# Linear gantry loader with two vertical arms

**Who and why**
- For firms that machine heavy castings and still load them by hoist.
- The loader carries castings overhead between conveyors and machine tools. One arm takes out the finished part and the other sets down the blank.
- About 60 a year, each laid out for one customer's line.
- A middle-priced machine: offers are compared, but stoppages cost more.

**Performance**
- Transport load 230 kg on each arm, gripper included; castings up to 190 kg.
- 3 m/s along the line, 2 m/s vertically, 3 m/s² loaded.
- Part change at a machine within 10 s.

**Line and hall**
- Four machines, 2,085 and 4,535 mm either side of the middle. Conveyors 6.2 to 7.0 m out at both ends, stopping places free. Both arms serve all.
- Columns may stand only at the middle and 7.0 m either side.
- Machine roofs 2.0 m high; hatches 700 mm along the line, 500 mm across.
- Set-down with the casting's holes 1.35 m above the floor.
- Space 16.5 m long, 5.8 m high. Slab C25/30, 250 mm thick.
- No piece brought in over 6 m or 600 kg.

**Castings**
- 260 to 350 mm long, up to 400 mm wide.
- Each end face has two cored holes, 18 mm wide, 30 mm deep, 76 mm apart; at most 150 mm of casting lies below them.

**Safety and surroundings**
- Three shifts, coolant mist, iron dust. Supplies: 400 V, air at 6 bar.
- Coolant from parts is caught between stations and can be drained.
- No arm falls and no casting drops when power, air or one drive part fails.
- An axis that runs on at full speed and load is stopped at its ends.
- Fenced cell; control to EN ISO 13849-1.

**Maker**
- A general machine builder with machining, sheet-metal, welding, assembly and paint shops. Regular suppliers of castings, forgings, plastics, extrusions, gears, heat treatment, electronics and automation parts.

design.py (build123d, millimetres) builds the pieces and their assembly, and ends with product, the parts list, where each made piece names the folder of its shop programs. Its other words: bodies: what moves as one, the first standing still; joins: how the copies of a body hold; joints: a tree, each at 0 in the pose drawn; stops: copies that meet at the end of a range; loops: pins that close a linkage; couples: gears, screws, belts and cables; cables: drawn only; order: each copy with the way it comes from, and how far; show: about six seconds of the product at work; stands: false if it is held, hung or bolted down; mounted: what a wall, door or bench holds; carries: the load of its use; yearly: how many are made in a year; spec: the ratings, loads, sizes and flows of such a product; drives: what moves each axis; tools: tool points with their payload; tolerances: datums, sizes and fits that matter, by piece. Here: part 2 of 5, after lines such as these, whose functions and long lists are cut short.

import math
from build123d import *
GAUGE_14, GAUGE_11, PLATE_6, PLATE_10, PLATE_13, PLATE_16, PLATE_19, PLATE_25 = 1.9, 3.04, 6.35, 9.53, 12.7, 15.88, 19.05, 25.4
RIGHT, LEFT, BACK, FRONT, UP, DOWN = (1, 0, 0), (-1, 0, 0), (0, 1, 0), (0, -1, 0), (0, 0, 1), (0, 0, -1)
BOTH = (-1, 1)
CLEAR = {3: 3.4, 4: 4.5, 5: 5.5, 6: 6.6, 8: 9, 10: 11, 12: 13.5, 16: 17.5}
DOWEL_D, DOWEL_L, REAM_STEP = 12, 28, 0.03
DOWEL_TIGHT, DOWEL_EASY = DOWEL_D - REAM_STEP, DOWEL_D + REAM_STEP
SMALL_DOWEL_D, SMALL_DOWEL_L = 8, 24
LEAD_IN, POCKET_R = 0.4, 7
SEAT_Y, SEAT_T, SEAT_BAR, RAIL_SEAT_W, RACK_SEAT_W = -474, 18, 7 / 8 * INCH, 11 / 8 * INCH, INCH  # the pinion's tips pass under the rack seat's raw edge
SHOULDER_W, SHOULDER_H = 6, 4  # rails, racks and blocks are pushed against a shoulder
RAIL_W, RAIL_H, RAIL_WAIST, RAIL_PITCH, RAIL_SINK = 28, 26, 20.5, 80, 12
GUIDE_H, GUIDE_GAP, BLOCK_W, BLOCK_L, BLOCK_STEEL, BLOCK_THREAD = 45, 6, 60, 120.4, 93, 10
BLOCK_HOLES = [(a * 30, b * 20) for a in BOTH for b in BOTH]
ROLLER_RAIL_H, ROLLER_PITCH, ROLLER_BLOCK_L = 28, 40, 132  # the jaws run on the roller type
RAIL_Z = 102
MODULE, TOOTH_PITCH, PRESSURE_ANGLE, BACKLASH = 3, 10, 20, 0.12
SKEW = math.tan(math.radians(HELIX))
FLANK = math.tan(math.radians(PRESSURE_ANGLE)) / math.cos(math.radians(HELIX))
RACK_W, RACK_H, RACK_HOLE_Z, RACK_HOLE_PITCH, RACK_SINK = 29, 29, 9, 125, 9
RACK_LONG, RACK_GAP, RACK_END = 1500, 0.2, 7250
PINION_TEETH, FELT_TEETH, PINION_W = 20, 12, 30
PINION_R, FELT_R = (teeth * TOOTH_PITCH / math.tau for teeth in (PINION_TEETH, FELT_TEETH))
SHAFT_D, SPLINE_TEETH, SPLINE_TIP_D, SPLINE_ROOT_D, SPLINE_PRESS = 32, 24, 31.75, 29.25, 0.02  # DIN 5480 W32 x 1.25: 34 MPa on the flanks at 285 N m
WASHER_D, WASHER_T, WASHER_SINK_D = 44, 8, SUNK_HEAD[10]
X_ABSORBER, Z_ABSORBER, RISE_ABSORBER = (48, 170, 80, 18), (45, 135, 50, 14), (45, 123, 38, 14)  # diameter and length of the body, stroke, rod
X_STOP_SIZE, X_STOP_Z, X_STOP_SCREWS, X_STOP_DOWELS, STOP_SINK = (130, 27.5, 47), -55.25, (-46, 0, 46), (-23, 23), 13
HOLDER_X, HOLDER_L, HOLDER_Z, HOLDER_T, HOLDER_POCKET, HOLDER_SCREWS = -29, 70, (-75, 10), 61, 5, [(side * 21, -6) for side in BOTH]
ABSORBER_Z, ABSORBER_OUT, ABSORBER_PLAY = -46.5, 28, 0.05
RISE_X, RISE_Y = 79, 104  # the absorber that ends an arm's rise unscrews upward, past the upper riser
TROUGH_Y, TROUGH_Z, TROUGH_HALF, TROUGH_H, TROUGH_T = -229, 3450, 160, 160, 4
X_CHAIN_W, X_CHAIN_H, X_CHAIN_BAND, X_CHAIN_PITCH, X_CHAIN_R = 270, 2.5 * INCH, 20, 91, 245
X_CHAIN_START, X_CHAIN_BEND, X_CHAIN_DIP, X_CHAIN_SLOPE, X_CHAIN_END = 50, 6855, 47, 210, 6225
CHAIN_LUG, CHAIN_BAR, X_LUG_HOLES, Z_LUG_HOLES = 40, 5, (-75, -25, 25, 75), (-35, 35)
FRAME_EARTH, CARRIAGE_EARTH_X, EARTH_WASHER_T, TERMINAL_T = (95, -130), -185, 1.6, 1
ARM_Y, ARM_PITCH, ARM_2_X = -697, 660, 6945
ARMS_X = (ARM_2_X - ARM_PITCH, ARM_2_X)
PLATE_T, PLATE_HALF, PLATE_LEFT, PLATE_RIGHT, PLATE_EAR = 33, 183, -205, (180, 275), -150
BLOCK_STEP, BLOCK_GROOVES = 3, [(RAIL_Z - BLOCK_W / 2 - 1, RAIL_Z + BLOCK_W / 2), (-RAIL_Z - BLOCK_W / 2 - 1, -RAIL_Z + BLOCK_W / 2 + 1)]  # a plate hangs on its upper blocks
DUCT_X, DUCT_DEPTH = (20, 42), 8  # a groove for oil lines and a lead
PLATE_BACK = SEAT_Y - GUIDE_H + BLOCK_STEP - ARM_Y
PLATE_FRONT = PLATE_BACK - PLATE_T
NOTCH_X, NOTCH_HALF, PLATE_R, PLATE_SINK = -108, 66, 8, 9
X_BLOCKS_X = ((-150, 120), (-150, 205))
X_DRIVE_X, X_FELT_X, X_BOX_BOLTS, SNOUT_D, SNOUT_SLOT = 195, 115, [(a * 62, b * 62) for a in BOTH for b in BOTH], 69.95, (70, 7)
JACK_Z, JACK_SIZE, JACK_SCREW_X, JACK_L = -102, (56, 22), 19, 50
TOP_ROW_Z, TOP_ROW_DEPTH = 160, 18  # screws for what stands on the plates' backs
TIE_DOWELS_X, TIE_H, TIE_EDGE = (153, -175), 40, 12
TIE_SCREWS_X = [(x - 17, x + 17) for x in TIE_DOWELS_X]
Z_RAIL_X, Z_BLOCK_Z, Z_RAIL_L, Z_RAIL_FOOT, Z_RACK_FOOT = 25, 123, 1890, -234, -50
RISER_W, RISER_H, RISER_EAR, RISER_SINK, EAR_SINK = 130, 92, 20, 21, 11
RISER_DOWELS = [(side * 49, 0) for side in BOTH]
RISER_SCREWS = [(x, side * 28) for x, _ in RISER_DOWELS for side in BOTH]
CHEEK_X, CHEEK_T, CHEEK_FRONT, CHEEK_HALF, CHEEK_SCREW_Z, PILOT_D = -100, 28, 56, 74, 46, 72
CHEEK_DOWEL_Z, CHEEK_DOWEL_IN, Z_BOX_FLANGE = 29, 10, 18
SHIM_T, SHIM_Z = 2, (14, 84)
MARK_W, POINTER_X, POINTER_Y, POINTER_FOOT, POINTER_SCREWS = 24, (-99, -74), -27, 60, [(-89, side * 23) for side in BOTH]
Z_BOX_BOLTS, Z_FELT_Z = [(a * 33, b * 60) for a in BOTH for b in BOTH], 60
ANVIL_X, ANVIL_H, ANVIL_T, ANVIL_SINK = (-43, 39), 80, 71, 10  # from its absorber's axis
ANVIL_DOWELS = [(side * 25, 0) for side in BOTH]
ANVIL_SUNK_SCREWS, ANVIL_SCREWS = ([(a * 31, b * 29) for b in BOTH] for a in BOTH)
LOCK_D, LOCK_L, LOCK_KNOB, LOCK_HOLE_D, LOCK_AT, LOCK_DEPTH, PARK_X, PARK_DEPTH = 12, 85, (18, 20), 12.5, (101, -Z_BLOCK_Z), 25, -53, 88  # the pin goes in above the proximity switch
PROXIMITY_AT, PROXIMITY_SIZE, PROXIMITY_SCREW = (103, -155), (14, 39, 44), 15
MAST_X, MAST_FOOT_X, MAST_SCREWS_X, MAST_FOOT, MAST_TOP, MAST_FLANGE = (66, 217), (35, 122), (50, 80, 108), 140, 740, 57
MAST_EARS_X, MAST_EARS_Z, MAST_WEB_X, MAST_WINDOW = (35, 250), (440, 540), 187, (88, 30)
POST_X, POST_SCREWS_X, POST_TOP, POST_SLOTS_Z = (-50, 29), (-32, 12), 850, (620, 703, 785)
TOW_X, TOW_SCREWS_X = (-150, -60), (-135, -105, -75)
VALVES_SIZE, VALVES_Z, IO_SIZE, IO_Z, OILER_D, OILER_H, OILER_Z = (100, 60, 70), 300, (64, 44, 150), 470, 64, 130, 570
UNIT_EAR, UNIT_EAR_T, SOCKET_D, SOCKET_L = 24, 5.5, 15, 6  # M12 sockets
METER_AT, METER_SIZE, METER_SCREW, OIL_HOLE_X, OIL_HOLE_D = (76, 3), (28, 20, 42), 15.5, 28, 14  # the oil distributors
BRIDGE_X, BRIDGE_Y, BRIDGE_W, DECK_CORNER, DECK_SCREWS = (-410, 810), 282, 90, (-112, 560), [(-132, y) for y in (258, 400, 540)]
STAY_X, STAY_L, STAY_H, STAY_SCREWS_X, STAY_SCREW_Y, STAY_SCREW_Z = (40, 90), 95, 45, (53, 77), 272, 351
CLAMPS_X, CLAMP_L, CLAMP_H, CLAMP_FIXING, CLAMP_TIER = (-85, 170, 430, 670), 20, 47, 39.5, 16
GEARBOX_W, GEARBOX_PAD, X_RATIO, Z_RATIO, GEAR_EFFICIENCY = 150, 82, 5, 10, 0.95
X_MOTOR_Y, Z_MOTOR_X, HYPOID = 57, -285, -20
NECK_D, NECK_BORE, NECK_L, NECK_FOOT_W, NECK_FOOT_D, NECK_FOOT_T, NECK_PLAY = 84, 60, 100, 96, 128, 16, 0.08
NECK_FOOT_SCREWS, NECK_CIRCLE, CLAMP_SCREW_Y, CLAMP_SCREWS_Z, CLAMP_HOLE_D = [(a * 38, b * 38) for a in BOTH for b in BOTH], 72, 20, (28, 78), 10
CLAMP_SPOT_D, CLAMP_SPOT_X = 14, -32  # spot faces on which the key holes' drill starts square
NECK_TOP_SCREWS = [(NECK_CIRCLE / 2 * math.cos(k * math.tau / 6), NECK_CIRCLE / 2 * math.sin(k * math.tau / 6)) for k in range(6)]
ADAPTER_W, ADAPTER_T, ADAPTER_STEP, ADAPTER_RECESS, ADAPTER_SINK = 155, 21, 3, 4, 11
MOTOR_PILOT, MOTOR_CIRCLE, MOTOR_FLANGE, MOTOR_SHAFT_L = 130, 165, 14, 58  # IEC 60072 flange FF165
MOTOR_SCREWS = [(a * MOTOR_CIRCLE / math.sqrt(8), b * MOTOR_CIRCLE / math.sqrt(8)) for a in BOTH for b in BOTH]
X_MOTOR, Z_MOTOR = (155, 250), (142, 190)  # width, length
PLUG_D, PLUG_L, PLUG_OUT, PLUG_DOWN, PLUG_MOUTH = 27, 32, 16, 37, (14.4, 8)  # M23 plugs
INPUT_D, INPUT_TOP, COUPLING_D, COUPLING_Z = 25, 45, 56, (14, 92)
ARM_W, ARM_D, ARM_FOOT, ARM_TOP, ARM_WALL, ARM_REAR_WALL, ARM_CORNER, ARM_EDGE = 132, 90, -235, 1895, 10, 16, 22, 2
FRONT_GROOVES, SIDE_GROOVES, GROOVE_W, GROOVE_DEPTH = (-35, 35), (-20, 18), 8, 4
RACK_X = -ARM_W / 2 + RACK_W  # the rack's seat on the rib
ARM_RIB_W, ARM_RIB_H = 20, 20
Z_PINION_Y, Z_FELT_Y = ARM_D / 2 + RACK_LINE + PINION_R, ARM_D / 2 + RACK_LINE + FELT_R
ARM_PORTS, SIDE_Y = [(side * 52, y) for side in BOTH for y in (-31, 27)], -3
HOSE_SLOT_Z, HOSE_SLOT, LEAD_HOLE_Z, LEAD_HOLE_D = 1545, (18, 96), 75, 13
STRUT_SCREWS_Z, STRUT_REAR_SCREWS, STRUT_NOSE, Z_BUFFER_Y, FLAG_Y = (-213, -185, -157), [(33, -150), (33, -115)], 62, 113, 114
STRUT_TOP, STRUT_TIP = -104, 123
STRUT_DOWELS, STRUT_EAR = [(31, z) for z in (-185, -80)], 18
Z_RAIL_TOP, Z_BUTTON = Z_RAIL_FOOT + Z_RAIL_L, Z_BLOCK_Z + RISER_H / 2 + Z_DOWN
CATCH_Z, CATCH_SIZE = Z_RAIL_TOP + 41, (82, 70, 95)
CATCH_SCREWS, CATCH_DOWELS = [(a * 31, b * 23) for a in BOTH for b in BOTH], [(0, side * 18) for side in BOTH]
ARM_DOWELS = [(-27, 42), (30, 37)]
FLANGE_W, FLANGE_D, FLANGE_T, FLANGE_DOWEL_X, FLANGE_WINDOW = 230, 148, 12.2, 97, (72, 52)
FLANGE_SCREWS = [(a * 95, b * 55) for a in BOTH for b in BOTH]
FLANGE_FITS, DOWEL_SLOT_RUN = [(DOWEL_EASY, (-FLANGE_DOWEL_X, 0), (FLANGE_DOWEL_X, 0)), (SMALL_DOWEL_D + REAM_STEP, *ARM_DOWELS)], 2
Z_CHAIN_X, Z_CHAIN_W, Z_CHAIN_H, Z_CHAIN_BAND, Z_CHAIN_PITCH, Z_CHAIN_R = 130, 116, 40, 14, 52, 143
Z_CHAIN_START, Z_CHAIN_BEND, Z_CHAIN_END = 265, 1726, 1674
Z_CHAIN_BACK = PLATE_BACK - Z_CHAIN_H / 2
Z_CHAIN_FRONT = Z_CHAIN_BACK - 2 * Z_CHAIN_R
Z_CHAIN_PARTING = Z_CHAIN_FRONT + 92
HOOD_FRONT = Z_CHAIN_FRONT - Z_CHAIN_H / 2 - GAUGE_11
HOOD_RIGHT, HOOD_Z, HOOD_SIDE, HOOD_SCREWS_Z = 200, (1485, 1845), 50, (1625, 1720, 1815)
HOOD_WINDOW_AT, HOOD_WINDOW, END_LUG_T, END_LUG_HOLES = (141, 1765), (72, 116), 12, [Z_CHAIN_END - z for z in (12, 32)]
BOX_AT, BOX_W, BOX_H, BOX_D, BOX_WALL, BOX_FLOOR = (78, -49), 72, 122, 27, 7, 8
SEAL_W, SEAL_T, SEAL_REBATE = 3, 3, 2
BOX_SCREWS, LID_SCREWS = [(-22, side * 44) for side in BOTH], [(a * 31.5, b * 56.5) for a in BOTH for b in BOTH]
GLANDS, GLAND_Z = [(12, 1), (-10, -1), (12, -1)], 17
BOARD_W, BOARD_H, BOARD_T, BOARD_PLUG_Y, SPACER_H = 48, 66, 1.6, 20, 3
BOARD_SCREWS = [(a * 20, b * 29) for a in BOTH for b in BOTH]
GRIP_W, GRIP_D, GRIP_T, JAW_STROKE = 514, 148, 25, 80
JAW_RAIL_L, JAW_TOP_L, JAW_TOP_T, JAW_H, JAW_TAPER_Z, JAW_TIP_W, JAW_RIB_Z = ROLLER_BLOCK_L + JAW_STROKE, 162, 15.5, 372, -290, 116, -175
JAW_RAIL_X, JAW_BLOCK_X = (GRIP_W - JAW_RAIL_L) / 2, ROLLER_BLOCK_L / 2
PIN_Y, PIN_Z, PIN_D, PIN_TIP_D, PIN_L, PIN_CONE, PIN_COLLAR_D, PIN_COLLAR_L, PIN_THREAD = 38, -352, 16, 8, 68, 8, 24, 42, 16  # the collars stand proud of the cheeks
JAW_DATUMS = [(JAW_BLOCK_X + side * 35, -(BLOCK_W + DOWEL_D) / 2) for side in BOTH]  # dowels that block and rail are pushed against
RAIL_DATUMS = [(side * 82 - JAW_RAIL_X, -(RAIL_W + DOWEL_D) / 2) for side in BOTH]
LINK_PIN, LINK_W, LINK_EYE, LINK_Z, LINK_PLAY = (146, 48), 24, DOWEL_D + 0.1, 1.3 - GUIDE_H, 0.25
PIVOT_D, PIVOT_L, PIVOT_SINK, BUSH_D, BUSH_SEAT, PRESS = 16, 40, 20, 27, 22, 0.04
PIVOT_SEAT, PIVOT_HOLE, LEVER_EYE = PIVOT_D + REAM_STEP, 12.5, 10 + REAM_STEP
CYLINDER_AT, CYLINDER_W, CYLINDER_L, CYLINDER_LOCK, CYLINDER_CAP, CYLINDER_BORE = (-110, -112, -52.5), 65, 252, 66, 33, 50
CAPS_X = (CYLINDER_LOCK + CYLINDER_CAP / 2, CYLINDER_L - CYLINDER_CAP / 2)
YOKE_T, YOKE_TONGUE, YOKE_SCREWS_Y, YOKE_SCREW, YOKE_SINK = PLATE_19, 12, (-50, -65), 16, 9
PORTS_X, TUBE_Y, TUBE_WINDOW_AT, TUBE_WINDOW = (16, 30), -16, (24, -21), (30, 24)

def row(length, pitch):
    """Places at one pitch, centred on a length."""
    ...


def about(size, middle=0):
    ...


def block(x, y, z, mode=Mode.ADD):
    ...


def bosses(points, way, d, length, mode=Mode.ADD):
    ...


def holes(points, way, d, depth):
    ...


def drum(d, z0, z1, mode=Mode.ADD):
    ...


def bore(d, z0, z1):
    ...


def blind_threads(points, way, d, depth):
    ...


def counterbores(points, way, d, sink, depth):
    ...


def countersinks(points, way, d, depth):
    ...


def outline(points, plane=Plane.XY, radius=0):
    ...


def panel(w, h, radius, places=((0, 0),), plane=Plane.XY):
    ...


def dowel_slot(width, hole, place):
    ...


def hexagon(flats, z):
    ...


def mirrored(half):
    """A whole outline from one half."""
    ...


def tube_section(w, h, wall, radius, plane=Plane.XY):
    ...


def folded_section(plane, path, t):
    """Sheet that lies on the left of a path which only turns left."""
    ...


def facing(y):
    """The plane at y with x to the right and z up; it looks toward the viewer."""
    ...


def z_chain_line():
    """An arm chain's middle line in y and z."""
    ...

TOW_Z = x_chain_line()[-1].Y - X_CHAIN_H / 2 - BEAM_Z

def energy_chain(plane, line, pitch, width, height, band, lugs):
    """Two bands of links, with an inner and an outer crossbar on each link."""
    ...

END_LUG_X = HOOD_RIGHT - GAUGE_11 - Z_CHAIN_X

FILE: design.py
def arm_chain(keep):
    """A bought unit in two rigid parts: the run that stands on the carriage, and the front of the loop, which goes with the arm"""
    with BuildPart() as lugs:
        block(about(Z_CHAIN_W - 2), (PLATE_BACK - END_LUG_T, PLATE_BACK), (Z_CHAIN_START - CHAIN_LUG, Z_CHAIN_START + 12))
        for side in BOTH:
            block(about(Z_CHAIN_BAND - 1, side * (Z_CHAIN_W - Z_CHAIN_BAND) / 2), about(Z_CHAIN_H - 2, Z_CHAIN_BACK), (PLATE_HALF + 2, Z_CHAIN_START + 8))
        holes([(x, PLATE_BACK, Z_CHAIN_START - CHAIN_LUG / 2) for x in Z_LUG_HOLES], FRONT, 6, END_LUG_T)
        block((END_LUG_X - END_LUG_T, END_LUG_X), about(Z_CHAIN_H / 2, Z_CHAIN_FRONT), (Z_CHAIN_END - CHAIN_LUG, Z_CHAIN_END + 30))
        holes([(END_LUG_X, Z_CHAIN_FRONT, z) for z in END_LUG_HOLES], LEFT, 6, END_LUG_T)
    with BuildPart() as chain:
        add(energy_chain(Plane.YZ, z_chain_line(), Z_CHAIN_PITCH, Z_CHAIN_W, Z_CHAIN_H, Z_CHAIN_BAND, list(lugs.solids())), clean=False)
        split(bisect_by=facing(Z_CHAIN_PARTING), keep=keep)
    return chain.part


def make_arm_chain_run():
    return arm_chain(Keep.BOTTOM)


def make_arm_chain_loop():
    return arm_chain(Keep.TOP)


# ---------------------------------------------------------------- carriage

def x_block_screws(k):
    return [(x + a, side * RAIL_Z + b) for x in X_BLOCKS_X[k] for side in BOTH for a, b in BLOCK_HOLES]


HOLDER_SEAT = (HOLDER_L + 0.1, HOLDER_Z[1] - HOLDER_Z[0] + 2 * POCKET_R, POCKET_R)


def carriage_plate(k):
    """Its back lies on z = 0. The notch makes room for the Z gearbox."""
    right = PLATE_RIGHT[k]
    top_row = [*TIE_SCREWS_X[k], *MAST_SCREWS_X, *(() if k else (*POST_SCREWS_X, *TOW_SCREWS_X, CARRIAGE_EARTH_X))]
    with BuildPart() as plate:
        extrude(outline([(right, -PLATE_HALF), (right, PLATE_HALF), (PLATE_LEFT, PLATE_HALF), (PLATE_LEFT, NOTCH_HALF), (NOTCH_X, NOTCH_HALF), (NOTCH_X, -NOTCH_HALF),
                         (PLATE_LEFT, -NOTCH_HALF), (PLATE_LEFT, PLATE_EAR), (NOTCH_X, PLATE_EAR), (NOTCH_X, -PLATE_HALF)], radius=PLATE_R), PLATE_T)
        counterbores([(x, y, PLATE_T) for x, y in x_block_screws(k)], DOWN, 8, PLATE_SINK, PLATE_T)
        for groove in BLOCK_GROOVES:
            block((PLATE_LEFT, right), groove, (0, BLOCK_STEP), Mode.SUBTRACT)
        block(DUCT_X, about(2 * PLATE_HALF), (0, DUCT_DEPTH), Mode.SUBTRACT)
        extrude(panel(*HOLDER_SEAT, [(HOLDER_X, sum(HOLDER_Z) / 2)]), HOLDER_POCKET, mode=Mode.SUBTRACT)
        holes([(CHEEK_X + CHEEK_T / 2, side * CHEEK_SCREW_Z) for side in BOTH] + [(HOLDER_X + x, y) for x, y in HOLDER_SCREWS], UP, 12, PLATE_T)
        holes([(Z_RAIL_X + x, side * Z_BLOCK_Z) for side in BOTH for x, _ in RISER_DOWELS] + [(TIE_DOWELS_X[k], TOP_ROW_Z)], UP, DOWEL_TIGHT, PLATE_T)
        holes([(CHEEK_X + CHEEK_T / 2, side * CHEEK_DOWEL_Z) for side in BOTH], UP, DOWEL_EASY, PLATE_T)
        holes([(Z_RAIL_X + x, side * Z_BLOCK_Z + y) for side in BOTH for x, y in RISER_SCREWS] + [(RISE_X + x, y) for x, y in ANVIL_SUNK_SCREWS + ANVIL_SCREWS], UP, 10, PLATE_T)
        holes([(RISE_X + x, y) for x, y in ANVIL_DOWELS], UP, DOWEL_TIGHT, PLATE_T)
        holes([(PARK_X, PLATE_HALF, PLATE_T / 2)], FRONT, LOCK_HOLE_D, PARK_DEPTH)
        blind_threads([(x, TOP_ROW_Z) for x in top_row], UP, 8, TOP_ROW_DEPTH)
        blind_threads([(METER_AT[0], METER_AT[1] + side * METER_SCREW) for side in BOTH], UP, 5, 12)
        holes([(OIL_HOLE_X, METER_AT[1])], UP, OIL_HOLE_D, PLATE_T)
        blind_threads([(PROXIMITY_AT[0], PROXIMITY_AT[1] + side * PROXIMITY_SCREW, PLATE_T) for side in BOTH], DOWN, 4, 13)
        holes([PROXIMITY_AT], UP, 9, PLATE_T)
    return plate.part


def make_left_carriage_plate():
    return carriage_plate(0)


def make_right_carriage_plate():
    width, drop = SNOUT_SLOT
    with BuildPart() as plate:
        add(carriage_plate(1))
        with BuildSketch():  # the slot guides the X gearbox's snout while the jack screw lifts its pinion into mesh
            with Locations((X_DRIVE_X, -drop / 2)):
                SlotCenterToCenter(drop, width, rotation=90)
        extrude(amount=PLATE_T, mode=Mode.SUBTRACT)
        holes([(X_DRIVE_X + x, y) for x, y in X_BOX_BOLTS], UP, 10, PLATE_T)
        blind_threads([(X_FELT_X, PINION_R - FELT_R)], UP, 8, TOP_ROW_DEPTH)
        blind_threads([(X_DRIVE_X + side * JACK_SCREW_X, JACK_Z, PLATE_T) for side in BOTH], DOWN, 6, 14)
    return plate.part


def make_jack_block():
    w, h = JACK_SIZE
    with BuildPart() as jack:
        extrude(panel(w, h, 3), PLATE_19)
        holes([(side * JACK_SCREW_X, 0) for side in BOTH], UP, CLEAR[6], PLATE_19)
        holes([(0, -h / 2, PLATE_19 / 2)], BACK, 8, h)
    return jack.part


TIE_HOLES = [*TIE_SCREWS_X[0], *(ARM_PITCH + x for x in TIE_SCREWS_X[1])]
TIE_PINS = [TIE_DOWELS_X[0], ARM_PITCH + TIE_DOWELS_X[1]]


def make_carriage_tie():
    with BuildPart() as tie:
        extrude(panel(TIE_HOLES[-1] - TIE_HOLES[0] + 2 * TIE_EDGE, TIE_H, 4, [((TIE_HOLES[0] + TIE_HOLES[-1]) / 2, 0)]), PLATE_10)
        holes([(x, 0) for x in TIE_HOLES], UP, CLEAR[8], PLATE_10)
        holes([(x, 0) for x in TIE_PINS], UP, DOWEL_EASY, PLATE_10)
    return tie.part


RISER_T = PLATE_FRONT - ARM_D / 2 - GUIDE_H


def make_guide_riser():
    with BuildPart() as riser:
        extrude(panel(RISER_W, RISER_H, 3), RISER_EAR)
        block(about(BLOCK_W), about(RISER_H), (0, RISER_T))
        block((-BLOCK_W / 2 - SHOULDER_W, -BLOCK_W / 2), about(RISER_H), (0, RISER_T + SHOULDER_H))
        holes(RISER_DOWELS, UP, DOWEL_EASY, RISER_EAR)
        holes([(BLOCK_W / 2, LOCK_AT[1] + Z_BLOCK_Z, PLATE_FRONT - LOCK_AT[0])], LEFT, LOCK_HOLE_D, LOCK_DEPTH)
        counterbores([(y, x) for x, y in BLOCK_HOLES], UP, 8, RISER_SINK, RISER_T)
        counterbores([(x, y, RISER_EAR) for x, y in RISER_SCREWS], DOWN, 10, EAR_SINK, RISER_EAR)
    return riser.part


def make_gearbox_cheek():
    """About the pinion's axis; +x is toward the carriage plate, and two shims under that edge set the backlash.
    The pinion passes through the pilot bore, so the gearbox comes off while the cheek stays."""
    front, foot, felt = CHEEK_FRONT - Z_PINION_Y, PLATE_FRONT - SHIM_T - Z_PINION_Y, Z_FELT_Y - Z_PINION_Y
    with BuildPart() as cheek:
        extrude(panel(foot - front, 2 * CHEEK_HALF, 3, [((front + foot) / 2, 0)]), CHEEK_T)
        bore(PILOT_D, 0, CHEEK_T)
        chamfer(cheek.edges().filter_by(GeomType.CIRCLE).group_by(SortBy.RADIUS)[-1].sort_by(Axis.Z)[0], LEAD_IN)
        holes(Z_BOX_BOLTS, UP, 8, CHEEK_T)
        blind_threads([(felt, Z_FELT_Z, CHEEK_T)], DOWN, 8, 14)
        holes([(foot, side * CHEEK_SCREW_Z, CHEEK_T / 2) for side in BOTH], LEFT, CLEAR[12], foot - front)
        blind_threads([(front, z, x - CHEEK_X) for x, z in POINTER_SCREWS], RIGHT, 5, 12)
        holes([(foot, side * CHEEK_DOWEL_Z, CHEEK_T / 2) for side in BOTH], LEFT, DOWEL_TIGHT, CHEEK_DOWEL_IN + 2)
    return cheek.part


def make_mesh_shim():
    """Ground to suit. With one of the cheek's screws out it pulls off the dowel, and the gearbox stays in place."""
    low, high = SHIM_Z
    with BuildPart() as shim:
        extrude(panel(CHEEK_T, high - low, 2, [(0, (low + high) / 2)]), SHIM_T)
        with BuildSketch():
            SlotCenterToCenter(2 * CHEEK_DOWEL_Z, CLEAR[12], rotation=90)
        extrude(amount=SHIM_T, mode=Mode.SUBTRACT)
        holes([(0, CHEEK_SCREW_Z)], UP, CLEAR[12], SHIM_T)
    return shim.part


POINTER_FOLD = (Plane.XY, [(POINTER_X[0], POINTER_Y), (POINTER_X[1], POINTER_Y), (POINTER_X[1], CHEEK_FRONT), (POINTER_X[0], CHEEK_FRONT)], GAUGE_14)


def make_zero_pointer():
    """Stands level with the mark on the arm where the encoder is zeroed and the locking pin goes in."""
    half = [(POINTER_Y, MARK_W / 2), (CHEEK_FRONT - 40, MARK_W / 2), (CHEEK_FRONT - 18, POINTER_FOOT / 2), (CHEEK_FRONT, POINTER_FOOT / 2)]
    with BuildPart() as pointer:
        extrude(folded_section(*POINTER_FOLD), POINTER_FOOT / 2, both=True)
        extrude(outline(half + [(y, -z) for y, z in half[::-1]], Plane.YZ), CHEEK_X, mode=Mode.INTERSECT)
        holes([(x, CHEEK_FRONT, z) for x, z in POINTER_SCREWS], FRONT, CLEAR[5], GAUGE_14)
    return pointer.part


def make_zero_mark():
    with BuildPart() as mark:
        extrude(panel(MARK_W, MARK_W, 1), GAUGE_14)
    return mark.part


def make_buffer_anvil():
    """Stands on the carriage plate, over two dowels; the shock absorber is screwed through it. The screws beside the arm's rail are sunk."""
    with BuildPart() as anvil:
        extrude(panel(ANVIL_X[1] - ANVIL_X[0], ANVIL_H, 3, [(sum(ANVIL_X) / 2, 0)]), ANVIL_T)
        counterbores([(x, y, ANVIL_T) for x, y in ANVIL_SUNK_SCREWS], DOWN, 10, ANVIL_SINK, ANVIL_T)
        holes(ANVIL_SCREWS, UP, CLEAR[10], ANVIL_T)
        holes(ANVIL_DOWELS, UP, DOWEL_EASY, DOWEL_L / 2 + 2)
        holes([(0, ANVIL_H / 2, PLATE_FRONT - RISE_Y)], FRONT, RISE_ABSORBER[0], ANVIL_H)
    return anvil.part


def make_locking_pin():
    """Parked in the carriage plate's top edge. For work on a drive or under an arm it goes through the stop strut into the lower riser."""
    (d, length), r = LOCK_KNOB, LOCK_D / 2
    with BuildPart() as pin:
        revolve(outline([(0, 0), (r - 1, 0), (r, 1), (r, LOCK_L), (d / 2, LOCK_L), (d / 2, LOCK_L + length), (0, LOCK_L + length)], Plane.XZ), Axis.Z)
        chamfer(pin.edges().group_by(Axis.Z)[-1], 2)
    return pin.part


def make_buffer_holder():
    """Lies in a pocket of the carriage plate; the shock absorber's collar bears on its end, and a screw's tip keeps it in."""
    (low, high), axis = HOLDER_Z, HOLDER_POCKET + ABSORBER_OUT
    with BuildPart() as holder:
        extrude(panel(HOLDER_L, high - low, 1, [(0, (low + high) / 2)]), HOLDER_T)
        counterbores([(x, y, HOLDER_T) for x, y in HOLDER_SCREWS], DOWN, 12, STOP_SINK, HOLDER_T)
        holes([(HOLDER_L / 2, ABSORBER_Z, axis)], LEFT, X_ABSORBER[0], HOLDER_L)
        holes([(0, high, axis)], FRONT, 8, high - ABSORBER_Z)
    return holder.part


MAST_FOLD = (Plane.XY, [(MAST_X[1], -MAST_FLANGE), (MAST_X[1], PLATE_10), (MAST_X[0], PLATE_10)], PLATE_10)
MAST_WINDOW_Z = PLATE_HALF + 9 + MAST_WINDOW[1] / 2


def unit_screws(size):
    return [side * (size + UNIT_EAR) / 2 for side in BOTH]


def make_chain_mast():
    web, ears, neck = MAST_WEB_X, MAST_EARS_Z, PLATE_HALF + 1
    with BuildPart() as mast:
        extrude(folded_section(Plane.XY.offset(ears[1] + 12), *MAST_FOLD[1:]), MAST_TOP - ears[1] - 12, dir=UP)
        extrude(outline([(MAST_FOOT_X[0], MAST_FOOT), (MAST_FOOT_X[1], MAST_FOOT), (MAST_FOOT_X[1], neck - 2), (web, neck - 2), (web, MAST_TOP), (MAST_X[0], MAST_TOP),
                         (MAST_X[0], ears[1]), (MAST_FOOT_X[0], ears[1])], Plane.XZ), PLATE_10, dir=BACK)
        extrude(panel(MAST_EARS_X[1] - MAST_EARS_X[0], ears[1] - ears[0], 14, [(sum(MAST_EARS_X) / 2, sum(ears) / 2)], Plane.XZ), PLATE_10, dir=BACK)
        extrude(panel(*MAST_WINDOW, POCKET_R, [(Z_CHAIN_X, MAST_WINDOW_Z)], Plane.XZ), PLATE_10, dir=BACK, mode=Mode.SUBTRACT)
        holes([(MAST_EARS_X[1] - 18, 0, z) for z in (ears[0] + 18, ears[1] - 18)], BACK, 12, PLATE_10)
        holes([(Z_CHAIN_X + x, 0, Z_CHAIN_START - CHAIN_LUG / 2) for x in Z_LUG_HOLES], BACK, CLEAR[6], PLATE_10)
        holes([(x, 0, TOP_ROW_Z) for x in MAST_SCREWS_X], BACK, CLEAR[8], PLATE_10)
        holes([(x, 0, STAY_SCREW_Z) for x in STAY_SCREWS_X], BACK, 6, PLATE_10)
        holes([(Z_CHAIN_X, 0, z + dz) for z, size in ((VALVES_Z, VALVES_SIZE[2]), (OILER_Z, OILER_H)) for dz in unit_screws(size)], BACK, 5, PLATE_10)
    return mast.part


def make_service_post():
    middle = sum(POST_X) / 2
    with BuildPart() as post:
        extrude(panel(POST_X[1] - POST_X[0], POST_TOP - MAST_FOOT, 6, [(middle, (POST_TOP + MAST_FOOT) / 2)]), PLATE_10)
        extrude(panel(20, 56, 8, [(middle, z) for z in POST_SLOTS_Z]), PLATE_10, mode=Mode.SUBTRACT)
        holes([(x, TOP_ROW_Z) for x in POST_SCREWS_X], UP, CLEAR[8], PLATE_10)
        holes([(middle, IO_Z + z) for z in unit_screws(IO_SIZE[2])], UP, 5, PLATE_10)
    return post.part


TOW_MIDDLE = TROUGH_Y - ARM_Y - PLATE_BACK
TOW_FOLD = (Plane.YZ, [(TOW_MIDDLE + X_CHAIN_W / 2, TOW_Z), (0, TOW_Z), (0, MAST_FOOT)], PLATE_13)


def make_tow_arm():
    with BuildPart() as arm:
        extrude(folded_section(Plane.YZ.offset(TOW_X[0]), *TOW_FOLD[1:]), TOW_X[1] - TOW_X[0], dir=RIGHT)
        holes([(x, 0, TOP_ROW_Z) for x in TOW_SCREWS_X], BACK, CLEAR[8], PLATE_13)
        holes([(X_CHAIN_END - CHAIN_LUG / 2 - ARMS_X[0], TOW_MIDDLE + y, TOW_Z) for y in X_LUG_HOLES], DOWN, 6, PLATE_13)
        holes([(x, y - PLATE_BACK, TOW_Z) for x, y in DECK_SCREWS], DOWN, 6, PLATE_13)
    return arm.part


STAY_FOLD = (Plane.YZ, [(STAY_L, TOW_Z), (0, TOW_Z), (0, TOW_Z - STAY_H)], PLATE_6)
BRIDGE_STAY_SCREWS = [(k * ARM_PITCH + x, STAY_SCREW_Y) for k in range(len(ARMS_X)) for x in STAY_SCREWS_X]
BRIDGE_CLAMP_SCREWS = [(x, BRIDGE_Y + side * CLAMP_FIXING) for x in CLAMPS_X for side in BOTH]


def make_bridge_stay():
    with BuildPart() as stay:
        extrude(folded_section(Plane.YZ.offset(STAY_X[0]), *STAY_FOLD[1:]), STAY_X[1] - STAY_X[0], dir=RIGHT)
        holes([(x, 0, STAY_SCREW_Z) for x in STAY_SCREWS_X], BACK, CLEAR[6], PLATE_6)
        holes([(x, STAY_SCREW_Y - PLATE_BACK - PLATE_10, TOW_Z) for x in STAY_SCREWS_X], DOWN, 6, PLATE_6)
    return stay.part


def make_cable_bridge():
    """Carries the lines from the chain's end over the trough's wall and along the back of both slides."""
    (left, right), (front, back), (x, y) = BRIDGE_X, about(BRIDGE_W, BRIDGE_Y), DECK_CORNER
    with BuildPart() as bridge:
        extrude(outline([(left, front), (right, front), (right, back), (x, back), (x, y), (left, y)], radius=6), PLATE_10)
        holes(DECK_SCREWS + BRIDGE_STAY_SCREWS, UP, CLEAR[6], PLATE_10)
        holes(BRIDGE_CLAMP_SCREWS, UP, 5, PLATE_10)
    return bridge.part


# ---------------------------------------------------------------- drives

def helical_wheel(teeth, width, backlash):
    """Left-handed involute teeth about z; in the middle of the width one tooth points along +x."""
    pitch_r, angle = teeth * TOOTH_PITCH / math.tau, math.atan(FLANK)
    base, root, tip = pitch_r * math.cos(angle), pitch_r - 1.25 * MODULE, pitch_r + MODULE
    twist = width * SKEW / pitch_r

    def flank(k, side, r):
        roll = math.acos(min(base / r, 1))
        half = (TOOTH_PITCH / 2 - backlash) / (2 * pitch_r) + FLANK - angle - math.tan(roll) + roll
        turn = k * math.tau / teeth + twist / 2 + side * half
        return r * math.cos(turn), r * math.sin(turn)

    with BuildSketch(Plane.XY.offset(-width / 2)) as section:
        with BuildLine():
            for k in range(teeth):
                for side in BOTH:
                    Line(flank(k, side, root), flank(k, side, base))
                    Spline(*[flank(k, side, base + (tip - base) * share) for share in (0, 0.1, 0.35, 0.65, 1)])
                ThreePointArc(flank(k, -1, tip), flank(k, 0, tip), flank(k, 1, tip))
                ThreePointArc(flank(k, 1, root), flank(k + 0.5, 0, root), flank(k + 1, -1, root))
        make_face()
    return Solid.extrude_linear_with_rotation(section.sketch.face(), (0, 0, -width / 2), (0, 0, width), -math.degrees(twist))


def spline(z, grip=0):
    tooth = ((-0.4, SPLINE_ROOT_D), (-0.17, SPLINE_TIP_D), (0.17, SPLINE_TIP_D), (0.4, SPLINE_ROOT_D))
    corners = [((k + share) * math.tau / SPLINE_TEETH, (d + grip) / 2) for k in range(SPLINE_TEETH) for share, d in tooth]
    return outline([(r * math.cos(turn), r * math.sin(turn)) for turn, r in corners], Plane.XY.offset(z))


def make_pinion():
    with BuildPart() as pinion:
        add(helical_wheel(PINION_TEETH, PINION_W, BACKLASH))
        extrude(spline(0), PINION_W, both=True, mode=Mode.SUBTRACT)
    return pinion.part


def make_pinion_washer():
    with BuildPart() as washer:
        drum(WASHER_D, 0, WASHER_T)
        with Locations((0, 0, WASHER_T)):
            CounterSinkHole(CLEAR[10] / 2, WASHER_SINK_D / 2, counter_sink_angle=90)
    return washer.part


def make_motor_neck():
    with BuildPart() as neck:
        drum(NECK_FOOT_D, 0, NECK_FOOT_T)
        block(about(NECK_FOOT_W), about(NECK_FOOT_W), (0, NECK_FOOT_T), Mode.INTERSECT)
        drum(NECK_D - NECK_PLAY, 0, NECK_L)
        chamfer(neck.edges().group_by(Axis.Z)[-1], LEAD_IN)
        bore(NECK_BORE, 0, NECK_L)
        holes(NECK_FOOT_SCREWS, UP, CLEAR[8], NECK_FOOT_T)
        blind_threads([(x, y, NECK_L) for x, y in NECK_TOP_SCREWS], DOWN, 6, 15)
        holes([(0, CLAMP_SCREW_Y, z) for z in CLAMP_SCREWS_Z], LEFT, CLAMP_HOLE_D, NECK_D)  # in line with the coupling's clamp screws
        holes([(CLAMP_SPOT_X, CLAMP_SCREW_Y, z) for z in CLAMP_SCREWS_Z], LEFT, CLAMP_SPOT_D, NECK_D)
    return neck.part

def make_motor_plate():
    with BuildPart() as plate:
        extrude(panel(ADAPTER_W, ADAPTER_W, 8), ADAPTER_T)
        bore(NECK_BORE, 0, ADAPTER_T)
        bore(NECK_D, 0, ADAPTER_STEP)
        bore(MOTOR_PILOT, ADAPTER_T - ADAPTER_RECESS, ADAPTER_T)
        counterbores([(x, y, ADAPTER_T) for x, y in NECK_TOP_SCREWS], DOWN, 6, ADAPTER_SINK, ADAPTER_T)
        holes(MOTOR_SCREWS, UP, 10, ADAPTER_T)
    return plate.part


def ring(outer, inner, length):
    with BuildPart() as part:
        drum(outer, 0, length)
        chamfer(part.edges().filter_by(GeomType.CIRCLE), 0.5)
        bore(inner, 0, length)
    return part.part


# Inside the bought motors: outer diameter, bore and length
MOTOR_BEARING, STATOR, BRAKE, ENCODER = (62, 35, 14), (124, 76), (118, 36, 32), (58, 12, 20)
FRONT_BEARING_Z, STATOR_Z, REAR_BEARING_IN, BRAKE_IN, ENCODER_IN = 4, 22, 80, 62, 26


def motor_plugs(size, side):
    """Mouth and direction of the power plug on top and of the encoder plug on one side."""
    w, length = size
    way = RIGHT if side > 0 else BACK
    return (Vector(0, 0, length + PLUG_OUT) + Vector(way) * PLUG_L, way), (Vector(side * (w / 2 + PLUG_OUT), PLUG_L, length - PLUG_DOWN), BACK)


def motor_housing(size, side):
    w, length = size
    with BuildPart() as housing:
        extrude(panel(w, w, 8), length)
        chamfer(housing.edges().group_by(Axis.Z)[-1], 4)
        extrude(panel(60, 60, 10, [(math.copysign(abs(x) + 20, x), math.copysign(abs(y) + 20, y)) for x, y in MOTOR_SCREWS], Plane.XY.offset(MOTOR_FLANGE)), length, mode=Mode.SUBTRACT)
        extrude(tube_section(w + 2, w + 2, 2, 4, Plane.XY.offset(62)), 1.5, mode=Mode.SUBTRACT)  # seam of the end shield
        drum(MOTOR_PILOT - 0.04, -3.5, 0)
        chamfer(housing.edges().group_by(Axis.Z)[0], LEAD_IN)
        holes(MOTOR_SCREWS, UP, CLEAR[10], MOTOR_FLANGE)
        for mouth, way in motor_plugs(size, side):
            bosses([mouth], -Vector(way), PLUG_D, PLUG_L)
            holes([mouth], -Vector(way), *PLUG_MOUTH)
        extrude(panel(32, 32, 6, plane=Plane.XY.offset(length)), 2 * PLUG_OUT)
        extrude(panel(2 * PLUG_OUT + 6, 32, 2, [(side * (w / 2 + PLUG_OUT - 3), 0)], Plane.XY.offset(length - 62)), 56)
        bore(MOTOR_BEARING[1] + 1, -4, length - ENCODER_IN)
        for z in (FRONT_BEARING_Z, length - REAR_BEARING_IN):
            bore(MOTOR_BEARING[0], z, z + MOTOR_BEARING[2])
        bore(STATOR[0], STATOR_Z, length - REAR_BEARING_IN - 4)
        bore(BRAKE[0], length - BRAKE_IN, length - BRAKE_IN + BRAKE[2])
        bore(ENCODER[0], length - ENCODER_IN, length - ENCODER_IN + ENCODER[2])
    return housing.part


def motor_rotor(length):
    with BuildPart() as rotor:
        drum(SHAFT_D, -MOTOR_SHAFT_L, 0)
        chamfer(rotor.edges().group_by(Axis.Z)[0], 1)
        drum(MOTOR_BEARING[1] - 0.04, 0, length - ENCODER_IN - 2)
        drum(STATOR[1] - 2, STATOR_Z + 4, length - REAR_BEARING_IN - 8)
        drum(ENCODER[1] - 0.1, 0, length - 8)
    return rotor.part


def make_x_motor_housing():
    return motor_housing(X_MOTOR, 1)


def make_z_motor_housing():
    return motor_housing(Z_MOTOR, -1)


def make_x_motor_rotor():
    return motor_rotor(X_MOTOR[1])


def make_z_motor_rotor():
    return motor_rotor(Z_MOTOR[1])


def make_motor_stator(size):
    return ring(*STATOR, size[1] - REAR_BEARING_IN - 4 - STATOR_Z)


def make_coupling():
    low, high = COUPLING_Z
    with BuildPart() as coupling:
        drum(COUPLING_D - 10, low, high)
        for z0, z1 in [(low, low + 27), (high - 27, high), *[(z, z + 2.5) for z in range(low + 30, high - 30, 5)]]:
            drum(COUPLING_D, z0, z1)
        bore(INPUT_D, low, high)
        bore(SHAFT_D, INPUT_TOP, high)
    return coupling.part


# Bought gearboxes: the output runs along +z and the input along +y, from where they cross
X_FACE, Z_FACE = PLATE_FRONT - X_MOTOR_Y, CHEEK_X - Z_MOTOR_X
X_PINION_AT, Z_PINION_AT = SEAT_Y - RACK_W / 2 - ARM_Y - X_MOTOR_Y, RACK_X - RACK_W / 2 - Z_MOTOR_X
OUTPUT_BEARING, INPUT_BEARING, OUTPUT_SEAL = (68, 40, 19), (47, INPUT_D + 0.04, 12), (52, 40, 7)  # 32008, 6005, DIN 3760
REAR_BEARING_Z, FRONT_BEARING_IN, INPUT_BEARING_Y, PAD_THREAD = -57, 24, 68, 16
# A second brake in each Z gearbox's drum grips the pinion's shaft: it holds twice the loaded arm without motor, coupling or gears
OUTPUT_BRAKE, OUTPUT_BRAKE_Z, BRAKE_SOCKET = (150, 41, 46), -122, (30, 92, -105)


def gear_case(face, offset):
    """The input pad and the rooms of a gearbox."""
    block(about(NECK_FOOT_W, offset), (0, GEARBOX_PAD), about(NECK_FOOT_W))
    bosses([(offset, GEARBOX_PAD, 0)], BACK, NECK_BORE - 0.04, 4)
    holes([(offset + x, GEARBOX_PAD, z) for x, z in NECK_FOOT_SCREWS], FRONT, 8, PAD_THREAD)
    bore(128, -36, 20)
    bore(OUTPUT_BEARING[0] - 8, REAR_BEARING_Z - 2, face - 2)
    bore(OUTPUT_BEARING[1] + 4, 0, face + 40)
    for z in (REAR_BEARING_Z, face - FRONT_BEARING_IN):
        bore(OUTPUT_BEARING[0], z, z + OUTPUT_BEARING[2])
    bore(OUTPUT_SEAL[0], face, face + OUTPUT_SEAL[2])
    holes([(offset, 0, 0)], BACK, INPUT_D + 1, GEARBOX_PAD + 5)
    holes([(offset, INPUT_BEARING_Y, 0)], BACK, INPUT_BEARING[0], INPUT_BEARING[2])


def make_gearbox_seal():
    """Drawn as it is free: the rim presses in the housing and the lip on the shaft."""
    outer, inner, length = OUTPUT_SEAL
    return ring(outer + 0.3, inner - 1.2, length)


X_BOX_FLANGE = 20


def make_x_gearbox_housing():
    rear = -62
    with BuildPart() as housing:
        extrude(panel(GEARBOX_W, GEARBOX_W, 8, plane=Plane.XY.offset(rear)), X_FACE - rear)
        extrude(panel(56, 56, 14, [(math.copysign(GEARBOX_W / 2, x), math.copysign(GEARBOX_W / 2, y)) for x, y in X_BOX_BOLTS], Plane.XY.offset(rear + 30)),
                X_FACE - X_BOX_FLANGE - rear - 30, mode=Mode.SUBTRACT)
        drum(126, rear - 10, rear)
        chamfer(housing.edges().group_by(Axis.Z)[0], 2)
        bosses([p.position + Vector(0, 0, rear - 10) for p in PolarLocations(54, 8)], DOWN, 9, 3)
        drum(SNOUT_D, X_FACE, X_FACE + PLATE_T)
        holes([(x, y, rear) for x, y in X_BOX_BOLTS], UP, 17, 30)
        holes([(x, y, X_FACE) for x, y in X_BOX_BOLTS], DOWN, 12, X_BOX_FLANGE)
        gear_case(X_FACE, 0)
    return housing.part


def make_z_gearbox_housing():
    half = GEARBOX_W / 2
    with BuildPart() as housing:
        drum(168, -half - 62, -half + 12)
        fillet(housing.edges().group_by(Axis.Z)[0], 22)
        extrude(panel(GEARBOX_W - 8, GEARBOX_W + 4, 14, plane=Plane.XY.offset(-half + 12)), GEARBOX_W - 16)
        diamond = Plane(origin=(-half + 6, 0, 10), x_dir=UP, z_dir=LEFT)
        extrude(outline([(62, 0), (0, 62), (-62, 0), (0, -62)], diamond, 8), 12)
        holes([diamond.from_local_coords((-32, side * 58, 3)) for side in BOTH], RIGHT, 26, 8)
        bosses([diamond.from_local_coords((a * u, b * v, 0)) for u, v in ((52, 24), (26, 50)) for a in BOTH for b in BOTH if a > 0 or u > v], LEFT, 11, 8)  # screw heads
        block((-86, -70), about(56), (-half - 24, -half))  # rating plate's pad
        bosses([(-30, 60, -half - 10)], BACK, 16, 32)  # breather
        drum(120, 0, Z_FACE - 15)
        extrude(panel(88, 2 * CHEEK_HALF, 6, plane=Plane.XY.offset(Z_FACE - Z_BOX_FLANGE)), Z_BOX_FLANGE)
        drum(PILOT_D - 0.04, Z_FACE, Z_FACE + 20)
        holes([(x, y, Z_FACE) for x, y in Z_BOX_BOLTS], DOWN, CLEAR[8], Z_BOX_FLANGE)
        bosses([BRAKE_SOCKET], FRONT, SOCKET_D, 30)
        gear_case(Z_FACE, HYPOID)
        bore(OUTPUT_BRAKE[0], OUTPUT_BRAKE_Z, OUTPUT_BRAKE_Z + OUTPUT_BRAKE[2])
        bore(OUTPUT_BRAKE[1], OUTPUT_BRAKE_Z, REAR_BEARING_Z)
    return housing.part


def output_shaft(pinion_at, tail):
    shoulder, end = pinion_at - PINION_W / 2, pinion_at + PINION_W / 2 - 0.5
    r = SPLINE_ROOT_D / 2 - LEAD_IN
    with BuildPart() as shaft:
        extrude(spline(shoulder, SPLINE_PRESS), end - shoulder)
        revolve(outline([(r, end), (r + 3, end - 3), (r + 3, end)], Plane.XZ), Axis.Z, mode=Mode.SUBTRACT)
        drum(OUTPUT_BEARING[1] - 0.04, tail, shoulder)
        drum(120, -34, -16)  # crown wheel
        bore(10, end - 22, end)
    return shaft.part


def make_x_gearbox_output():
    return output_shaft(X_PINION_AT, REAR_BEARING_Z)


def make_z_gearbox_output():
    return output_shaft(Z_PINION_AT, OUTPUT_BRAKE_Z + 2)


def make_gearbox_input():
    with BuildPart() as shaft:
        top = GEARBOX_PAD + INPUT_TOP
        revolve(outline([(0, 30), (11, 30), (15, 52), (INPUT_D / 2, 52), (INPUT_D / 2, top - 1), (INPUT_D / 2 - 1, top), (0, top)], Plane.XZ), Axis.Z)
    return shaft.part


FELT_W, FELT_BORE, FELT_STUD, FELT_COLLAR = 24, 12, 10, 17
X_FELT_OUT, Z_FELT_OUT = SEAT_Y - RACK_W / 2 - ARM_Y - PLATE_BACK, RACK_X - RACK_W / 2 - CHEEK_X - CHEEK_T


def make_felt_pinion():
    with BuildPart() as wheel:
        add(helical_wheel(FELT_TEETH, FELT_W, 0.4))
        bore(FELT_BORE + 0.1, -FELT_W, FELT_W)
    return wheel.part


def make_felt_axle(reach):
    """The felt pinion's middle lies at reach above the seat."""
    low, high = about(FELT_W + 0.4, reach)
    with BuildPart() as axle:
        drum(8, -FELT_STUD, 0)
        drum(FELT_COLLAR, 0, low)
        drum(FELT_BORE, low, high)
        drum(FELT_COLLAR, high, high + 3)
        extrude(hexagon(6, high + 3), -5, mode=Mode.SUBTRACT)
    return axle.part


# ---------------------------------------------------------------- arms

Z_SHOULDER = (Z_RAIL_X - RAIL_W / 2 - SHOULDER_W, Z_RAIL_X - RAIL_W / 2)


def arm_outline(stock=0):
    """The extrusion's outside, with stock on the seats of rack and rail."""
    x, y, e, g = ARM_W / 2, ARM_D / 2, ARM_EDGE, GROOVE_W / 2
    groove = ((-g, 0), (-g, GROOVE_DEPTH), (g, GROOVE_DEPTH), (g, 0))
    front = [(c + u, -y + v) for c in FRONT_GROOVES for u, v in groove]
    right = [(x - e, -y), (x, -y + e), *[(x - v, c + u) for c in SIDE_GROOVES for u, v in groove], (x, y + stock)]
    rib = [(RACK_X + ARM_RIB_W + stock, y + stock), (RACK_X + ARM_RIB_W + stock, y + ARM_RIB_H), (RACK_X - stock, y + ARM_RIB_H), (RACK_X - stock, y + stock)]
    shoulder = [(Z_SHOULDER[1] + stock, y + stock), (Z_SHOULDER[1] + stock, y + SHOULDER_H), (Z_SHOULDER[0] - stock, y + SHOULDER_H), (Z_SHOULDER[0] - stock, y + stock)]
    return front + right + shoulder + rib + [(-u, v) for u, v in right[::-1]]


def arm_hollow():
    x, front, rear, c = ARM_W / 2 - ARM_WALL, ARM_WALL - ARM_D / 2, ARM_D / 2 - ARM_REAR_WALL, ARM_CORNER
    return mirrored([(x - c, front), (x, front + c), (x, rear - c), (x - c, rear)])


Z_RAIL_SCREWS = [Z_RAIL_FOOT + Z_RAIL_L / 2 + z for z in row(Z_RAIL_L, RAIL_PITCH)]
Z_RACK_SCREWS = [Z_RACK_FOOT + RACK_LONG / 2 + z for z in row(RACK_LONG, RACK_HOLE_PITCH)]


def make_arm():
    side = ARM_W / 2
    with BuildPart() as arm:
        extrude(outline(arm_outline(), Plane.XY.offset(ARM_FOOT)), ARM_TOP - ARM_FOOT)
        extrude(outline(arm_hollow(), Plane.XY.offset(ARM_FOOT)), ARM_TOP - ARM_FOOT, mode=Mode.SUBTRACT)
        extrude(panel(*HOSE_SLOT, POCKET_R, [(SIDE_Y, HOSE_SLOT_Z)], Plane.YZ.offset(side)), -ARM_WALL, mode=Mode.SUBTRACT)
        block(Z_SHOULDER, (ARM_D / 2, ARM_D), (Z_RAIL_TOP, ARM_TOP), Mode.SUBTRACT)
        holes([(Z_RAIL_X, ARM_D / 2, z) for z in Z_RAIL_SCREWS], FRONT, 8, ARM_REAR_WALL)
        blind_threads([(Z_RAIL_X + x, ARM_D / 2, CATCH_Z + z) for x, z in CATCH_SCREWS], FRONT, 10, 18)
        holes([(Z_RAIL_X + x, ARM_D / 2, CATCH_Z + z) for x, z in CATCH_DOWELS], FRONT, DOWEL_TIGHT, ARM_REAR_WALL)
        holes([(x, y, ARM_FOOT) for x, y in ARM_DOWELS], UP, SMALL_DOWEL_D - REAM_STEP, SMALL_DOWEL_L / 2 + 2)
        holes([(RACK_X, ARM_D / 2 + RACK_HOLE_Z, z) for z in Z_RACK_SCREWS], RIGHT, 8, ARM_RIB_W)
        for d, places in ((10, STRUT_SCREWS_Z), (6, HOOD_SCREWS_Z), (LEAD_HOLE_D, [LEAD_HOLE_Z])):
            holes([(side, SIDE_Y, z) for z in places], LEFT, d, ARM_WALL)
        blind_threads([(side, y, z) for y, z in STRUT_REAR_SCREWS], LEFT, 10, 18)
        holes([(side, y, z) for y, z in STRUT_DOWELS], LEFT, DOWEL_TIGHT, DOWEL_L / 2 + 2)
        blind_threads([(BOX_AT[0] + x, -ARM_D / 2, BOX_AT[1] + z) for x, z in BOX_SCREWS], BACK, 5, 10)
        blind_threads([(x, y, ARM_FOOT) for x, y in ARM_PORTS], UP, 10, 26)
    return arm.part


TUBE_WINDOWS = [(side * TUBE_WINDOW_AT[0], side * TUBE_WINDOW_AT[1]) for side in BOTH]


def make_arm_flange():
    with BuildPart() as flange:
        extrude(panel(FLANGE_W, FLANGE_D, 6), FLANGE_T)
        extrude(panel(*FLANGE_WINDOW, POCKET_R), FLANGE_T, mode=Mode.SUBTRACT)
        holes(FLANGE_SCREWS, UP, CLEAR[10], FLANGE_T)
        for d, hole, slot in FLANGE_FITS:
            holes([hole], UP, d, FLANGE_T)
            extrude(dowel_slot(d, hole, slot), FLANGE_T, mode=Mode.SUBTRACT)
        countersinks(ARM_PORTS, UP, 10, FLANGE_T)
    return flange.part


def make_stop_strut():
    """In the arm's y and z. Its top meets the shock absorber in the anvil, and two dowels pass the blow to the arm."""
    low, high, (y, z) = STRUT_SCREWS_Z[0] - 17, STRUT_SCREWS_Z[-1] + 17, STRUT_DOWELS[1]
    ear = [(y + STRUT_EAR, STRUT_TOP), (y + STRUT_EAR, z + STRUT_EAR), (y - STRUT_EAR, z + STRUT_EAR), (y - STRUT_EAR, high)]
    with BuildPart() as strut:
        extrude(outline([(SIDE_Y - 22, low), (SIDE_Y + 30, low), (STRUT_TIP, STRUT_TOP - STRUT_NOSE), (STRUT_TIP, STRUT_TOP), *ear, (SIDE_Y - 22, high)], radius=6), PLATE_19)
        holes(STRUT_DOWELS, UP, DOWEL_EASY, PLATE_19)
        holes([(SIDE_Y, z) for z in STRUT_SCREWS_Z] + STRUT_REAR_SCREWS, UP, CLEAR[10], PLATE_19)
        holes([(FLAG_Y, PROXIMITY_AT[1])], UP, 8, PLATE_19)  # a screw's head is the proximity switch's target
        holes([LOCK_AT], UP, LOCK_HOLE_D, PLATE_19)
    return strut.part


def make_drop_stop():
    """Its foot lies on the arm's back, over two dowels; the shock absorber is screwed through it."""
    w, h, t = CATCH_SIZE
    with BuildPart() as stop:
        extrude(panel(w, h, 3), t)
        holes(CATCH_SCREWS, UP, CLEAR[10], t)
        holes(CATCH_DOWELS, UP, DOWEL_EASY, DOWEL_L / 2 + 2)
        holes([(0, h / 2, Z_BUFFER_Y - ARM_D / 2)], FRONT, Z_ABSORBER[0], h)
    return stop.part


HOOD_FOLD = (Plane.XY, [(ARM_W / 2, SIDE_Y + 16), (ARM_W / 2, HOOD_FRONT), (HOOD_RIGHT, HOOD_FRONT), (HOOD_RIGHT, HOOD_FRONT + HOOD_SIDE)], GAUGE_11)


def make_chain_hood():
    low, high = HOOD_Z
    with BuildPart() as hood:
        extrude(folded_section(Plane.XY.offset(low), *HOOD_FOLD[1:]), high - low, dir=UP)
        extrude(panel(*HOOD_WINDOW, 6, [HOOD_WINDOW_AT], facing(HOOD_FRONT)), GAUGE_11, dir=BACK, mode=Mode.SUBTRACT)
        extrude(outline([(HOOD_FRONT + 20, low), (HOOD_FRONT + 20, low + 66), (HOOD_FRONT + HOOD_SIDE + 8, low + 116), (ARM_D, low + 116), (ARM_D, low)], Plane.YZ),
                HOOD_RIGHT, mode=Mode.SUBTRACT)
        holes([(ARM_W / 2, SIDE_Y, z) for z in HOOD_SCREWS_Z], RIGHT, CLEAR[6], GAUGE_11)
        holes([(HOOD_RIGHT, Z_CHAIN_FRONT, z) for z in END_LUG_HOLES], LEFT, CLEAR[6], GAUGE_11)
    return hood.part


SEAL_OUTLINE = (BOX_W - 2 * (BOX_WALL - SEAL_W), BOX_H - 2 * (BOX_WALL - SEAL_W), POCKET_R + SEAL_W)


def make_lid_seal():
    """Drawn as it is free: the lid squeezes it by a third."""
    w, h, radius = SEAL_OUTLINE
    with BuildPart() as seal:
        extrude(tube_section(w, h, SEAL_W, radius), SEAL_T)
    return seal.part


def make_sensor_box():
    with BuildPart() as box:
        extrude(panel(BOX_W, BOX_H, 3), BOX_D)
        extrude(panel(BOX_W - 2 * BOX_WALL, BOX_H - 2 * BOX_WALL, POCKET_R, plane=Plane.XY.offset(BOX_FLOOR)), BOX_D, mode=Mode.SUBTRACT)
        holes(BOX_SCREWS, UP, CLEAR[5], BOX_FLOOR)
        extrude(panel(*SEAL_OUTLINE, plane=Plane.XY.offset(BOX_D)), -SEAL_REBATE, mode=Mode.SUBTRACT)
        blind_threads([(x, y, BOX_FLOOR) for x, y in BOARD_SCREWS], DOWN, 3, 4.5)
        blind_threads([(x, y, BOX_D) for x, y in LID_SCREWS], DOWN, 3, 8)
        for x, side in GLANDS:
            holes([(x, side * BOX_H / 2, GLAND_Z)], (0, -side, 0), 12, BOX_WALL)
    return box.part


def make_sensor_box_lid():
    with BuildPart() as lid:
        extrude(panel(BOX_W, BOX_H, 3), GAUGE_14)
        holes(LID_SCREWS, UP, CLEAR[3], GAUGE_14)
    return lid.part


def make_sensor_board():
    with BuildPart() as board:
        block(about(BOARD_W), about(BOARD_H), (0, BOARD_T))
        holes(BOARD_SCREWS, UP, 3.2, BOARD_T)
    return board.part


# ---------------------------------------------------------------- grippers

YOKES_X = [CYLINDER_AT[0] + x for x in CAPS_X]
YOKE_FOOT = CYLINDER_AT[2] + CYLINDER_W / 2


def make_gripper_plate():
    with BuildPart() as plate:
        extrude(panel(GRIP_W, GRIP_D, 4), GRIP_T)
        extrude(panel(*TUBE_WINDOW, POCKET_R, TUBE_WINDOWS), GRIP_T, mode=Mode.SUBTRACT)
        holes(FLANGE_SCREWS, UP, 10, GRIP_T)
        bore(PIVOT_HOLE, 0, GRIP_T)
        bore(PIVOT_SEAT, 0, PIVOT_SINK)
        holes([(side * x, side * y) for side in BOTH for x, y in [(FLANGE_DOWEL_X, 0), *RAIL_DATUMS]], UP, DOWEL_TIGHT, GRIP_T)
        blind_threads([(side * JAW_RAIL_X + x, 0) for side in BOTH for x in row(JAW_RAIL_L, ROLLER_PITCH)], UP, 8, 16)
        counterbores([(side * x, side * y, GRIP_T) for side in BOTH for x in YOKES_X for y in YOKE_SCREWS_Y], DOWN, 6, YOKE_SINK, GRIP_T)
    return plate.part


def make_cylinder_yoke():
    """In the gripper's y and z."""
    outer, edge, inner = CYLINDER_AT[1] - CYLINDER_W / 2, -GRIP_D / 2 - 8, YOKE_SCREWS_Y[0] + 8
    with BuildPart() as yoke:
        extrude(outline([(outer, YOKE_FOOT), (edge, YOKE_FOOT), (edge + 12, -YOKE_TONGUE), (inner, -YOKE_TONGUE), (inner, 0), (edge, 0), (edge, GRIP_T), (outer, GRIP_T)]), YOKE_T / 2, both=True)
        fillet([yoke.edges().filter_by(Axis.Z).sort_by_distance(p)[0] for p in ((edge, 0), (edge + 12, -YOKE_TONGUE))], 7)
        holes([(y, 0) for y in YOKE_SCREWS_Y], FRONT, 6, -YOKE_FOOT)
        counterbores([(CYLINDER_AT[1] + side * YOKE_SCREW, GRIP_T) for side in BOTH], FRONT, 6, YOKE_SINK, GRIP_T - YOKE_FOOT)
    return yoke.part


def make_jaw_top():
    with BuildPart() as plate:
        block((0, JAW_TOP_L), about(GRIP_D), (-JAW_TOP_T, 0))
        holes([(JAW_BLOCK_X + x, y) for x, y in BLOCK_HOLES], DOWN, CLEAR[8], JAW_TOP_T)
        holes([LINK_PIN, *JAW_DATUMS], DOWN, DOWEL_TIGHT, JAW_TOP_T)
    return plate.part


def make_jaw_blade():
    tip = -JAW_H
    with BuildPart() as blade:
        extrude(outline(mirrored([(GRIP_D / 2, -JAW_TOP_T), (GRIP_D / 2, JAW_TAPER_Z), (JAW_TIP_W / 2, tip + 6), (JAW_TIP_W / 2 - 6, tip)])), PLATE_10)
        block(about(18), (tip, tip + 24), (0, PLATE_10), Mode.SUBTRACT)
        extrude(panel(40, 14, 5, [(0, tip + 28)]), PLATE_10, mode=Mode.SUBTRACT)
        holes([(side * PIN_Y, PIN_Z) for side in BOTH], UP, PIN_D, PLATE_10)
    return blade.part


def make_jaw_cheek():
    with BuildPart() as cheek:
        extrude(outline([(PLATE_10, -JAW_TOP_T), (JAW_TOP_L, -JAW_TOP_T), (JAW_TOP_L, -30), (50, -56), (46, -88), (36, -105), (23, JAW_TAPER_Z), (PLATE_10, JAW_TAPER_Z)]), PLATE_10 / 2, both=True)
    return cheek.part


def make_jaw_rib():
    with BuildPart() as rib:
        block((PLATE_10, 23), about(GRIP_D - 2 * PLATE_10), (0, PLATE_10))  # a key passes it to the guide block's screws
    return rib.part
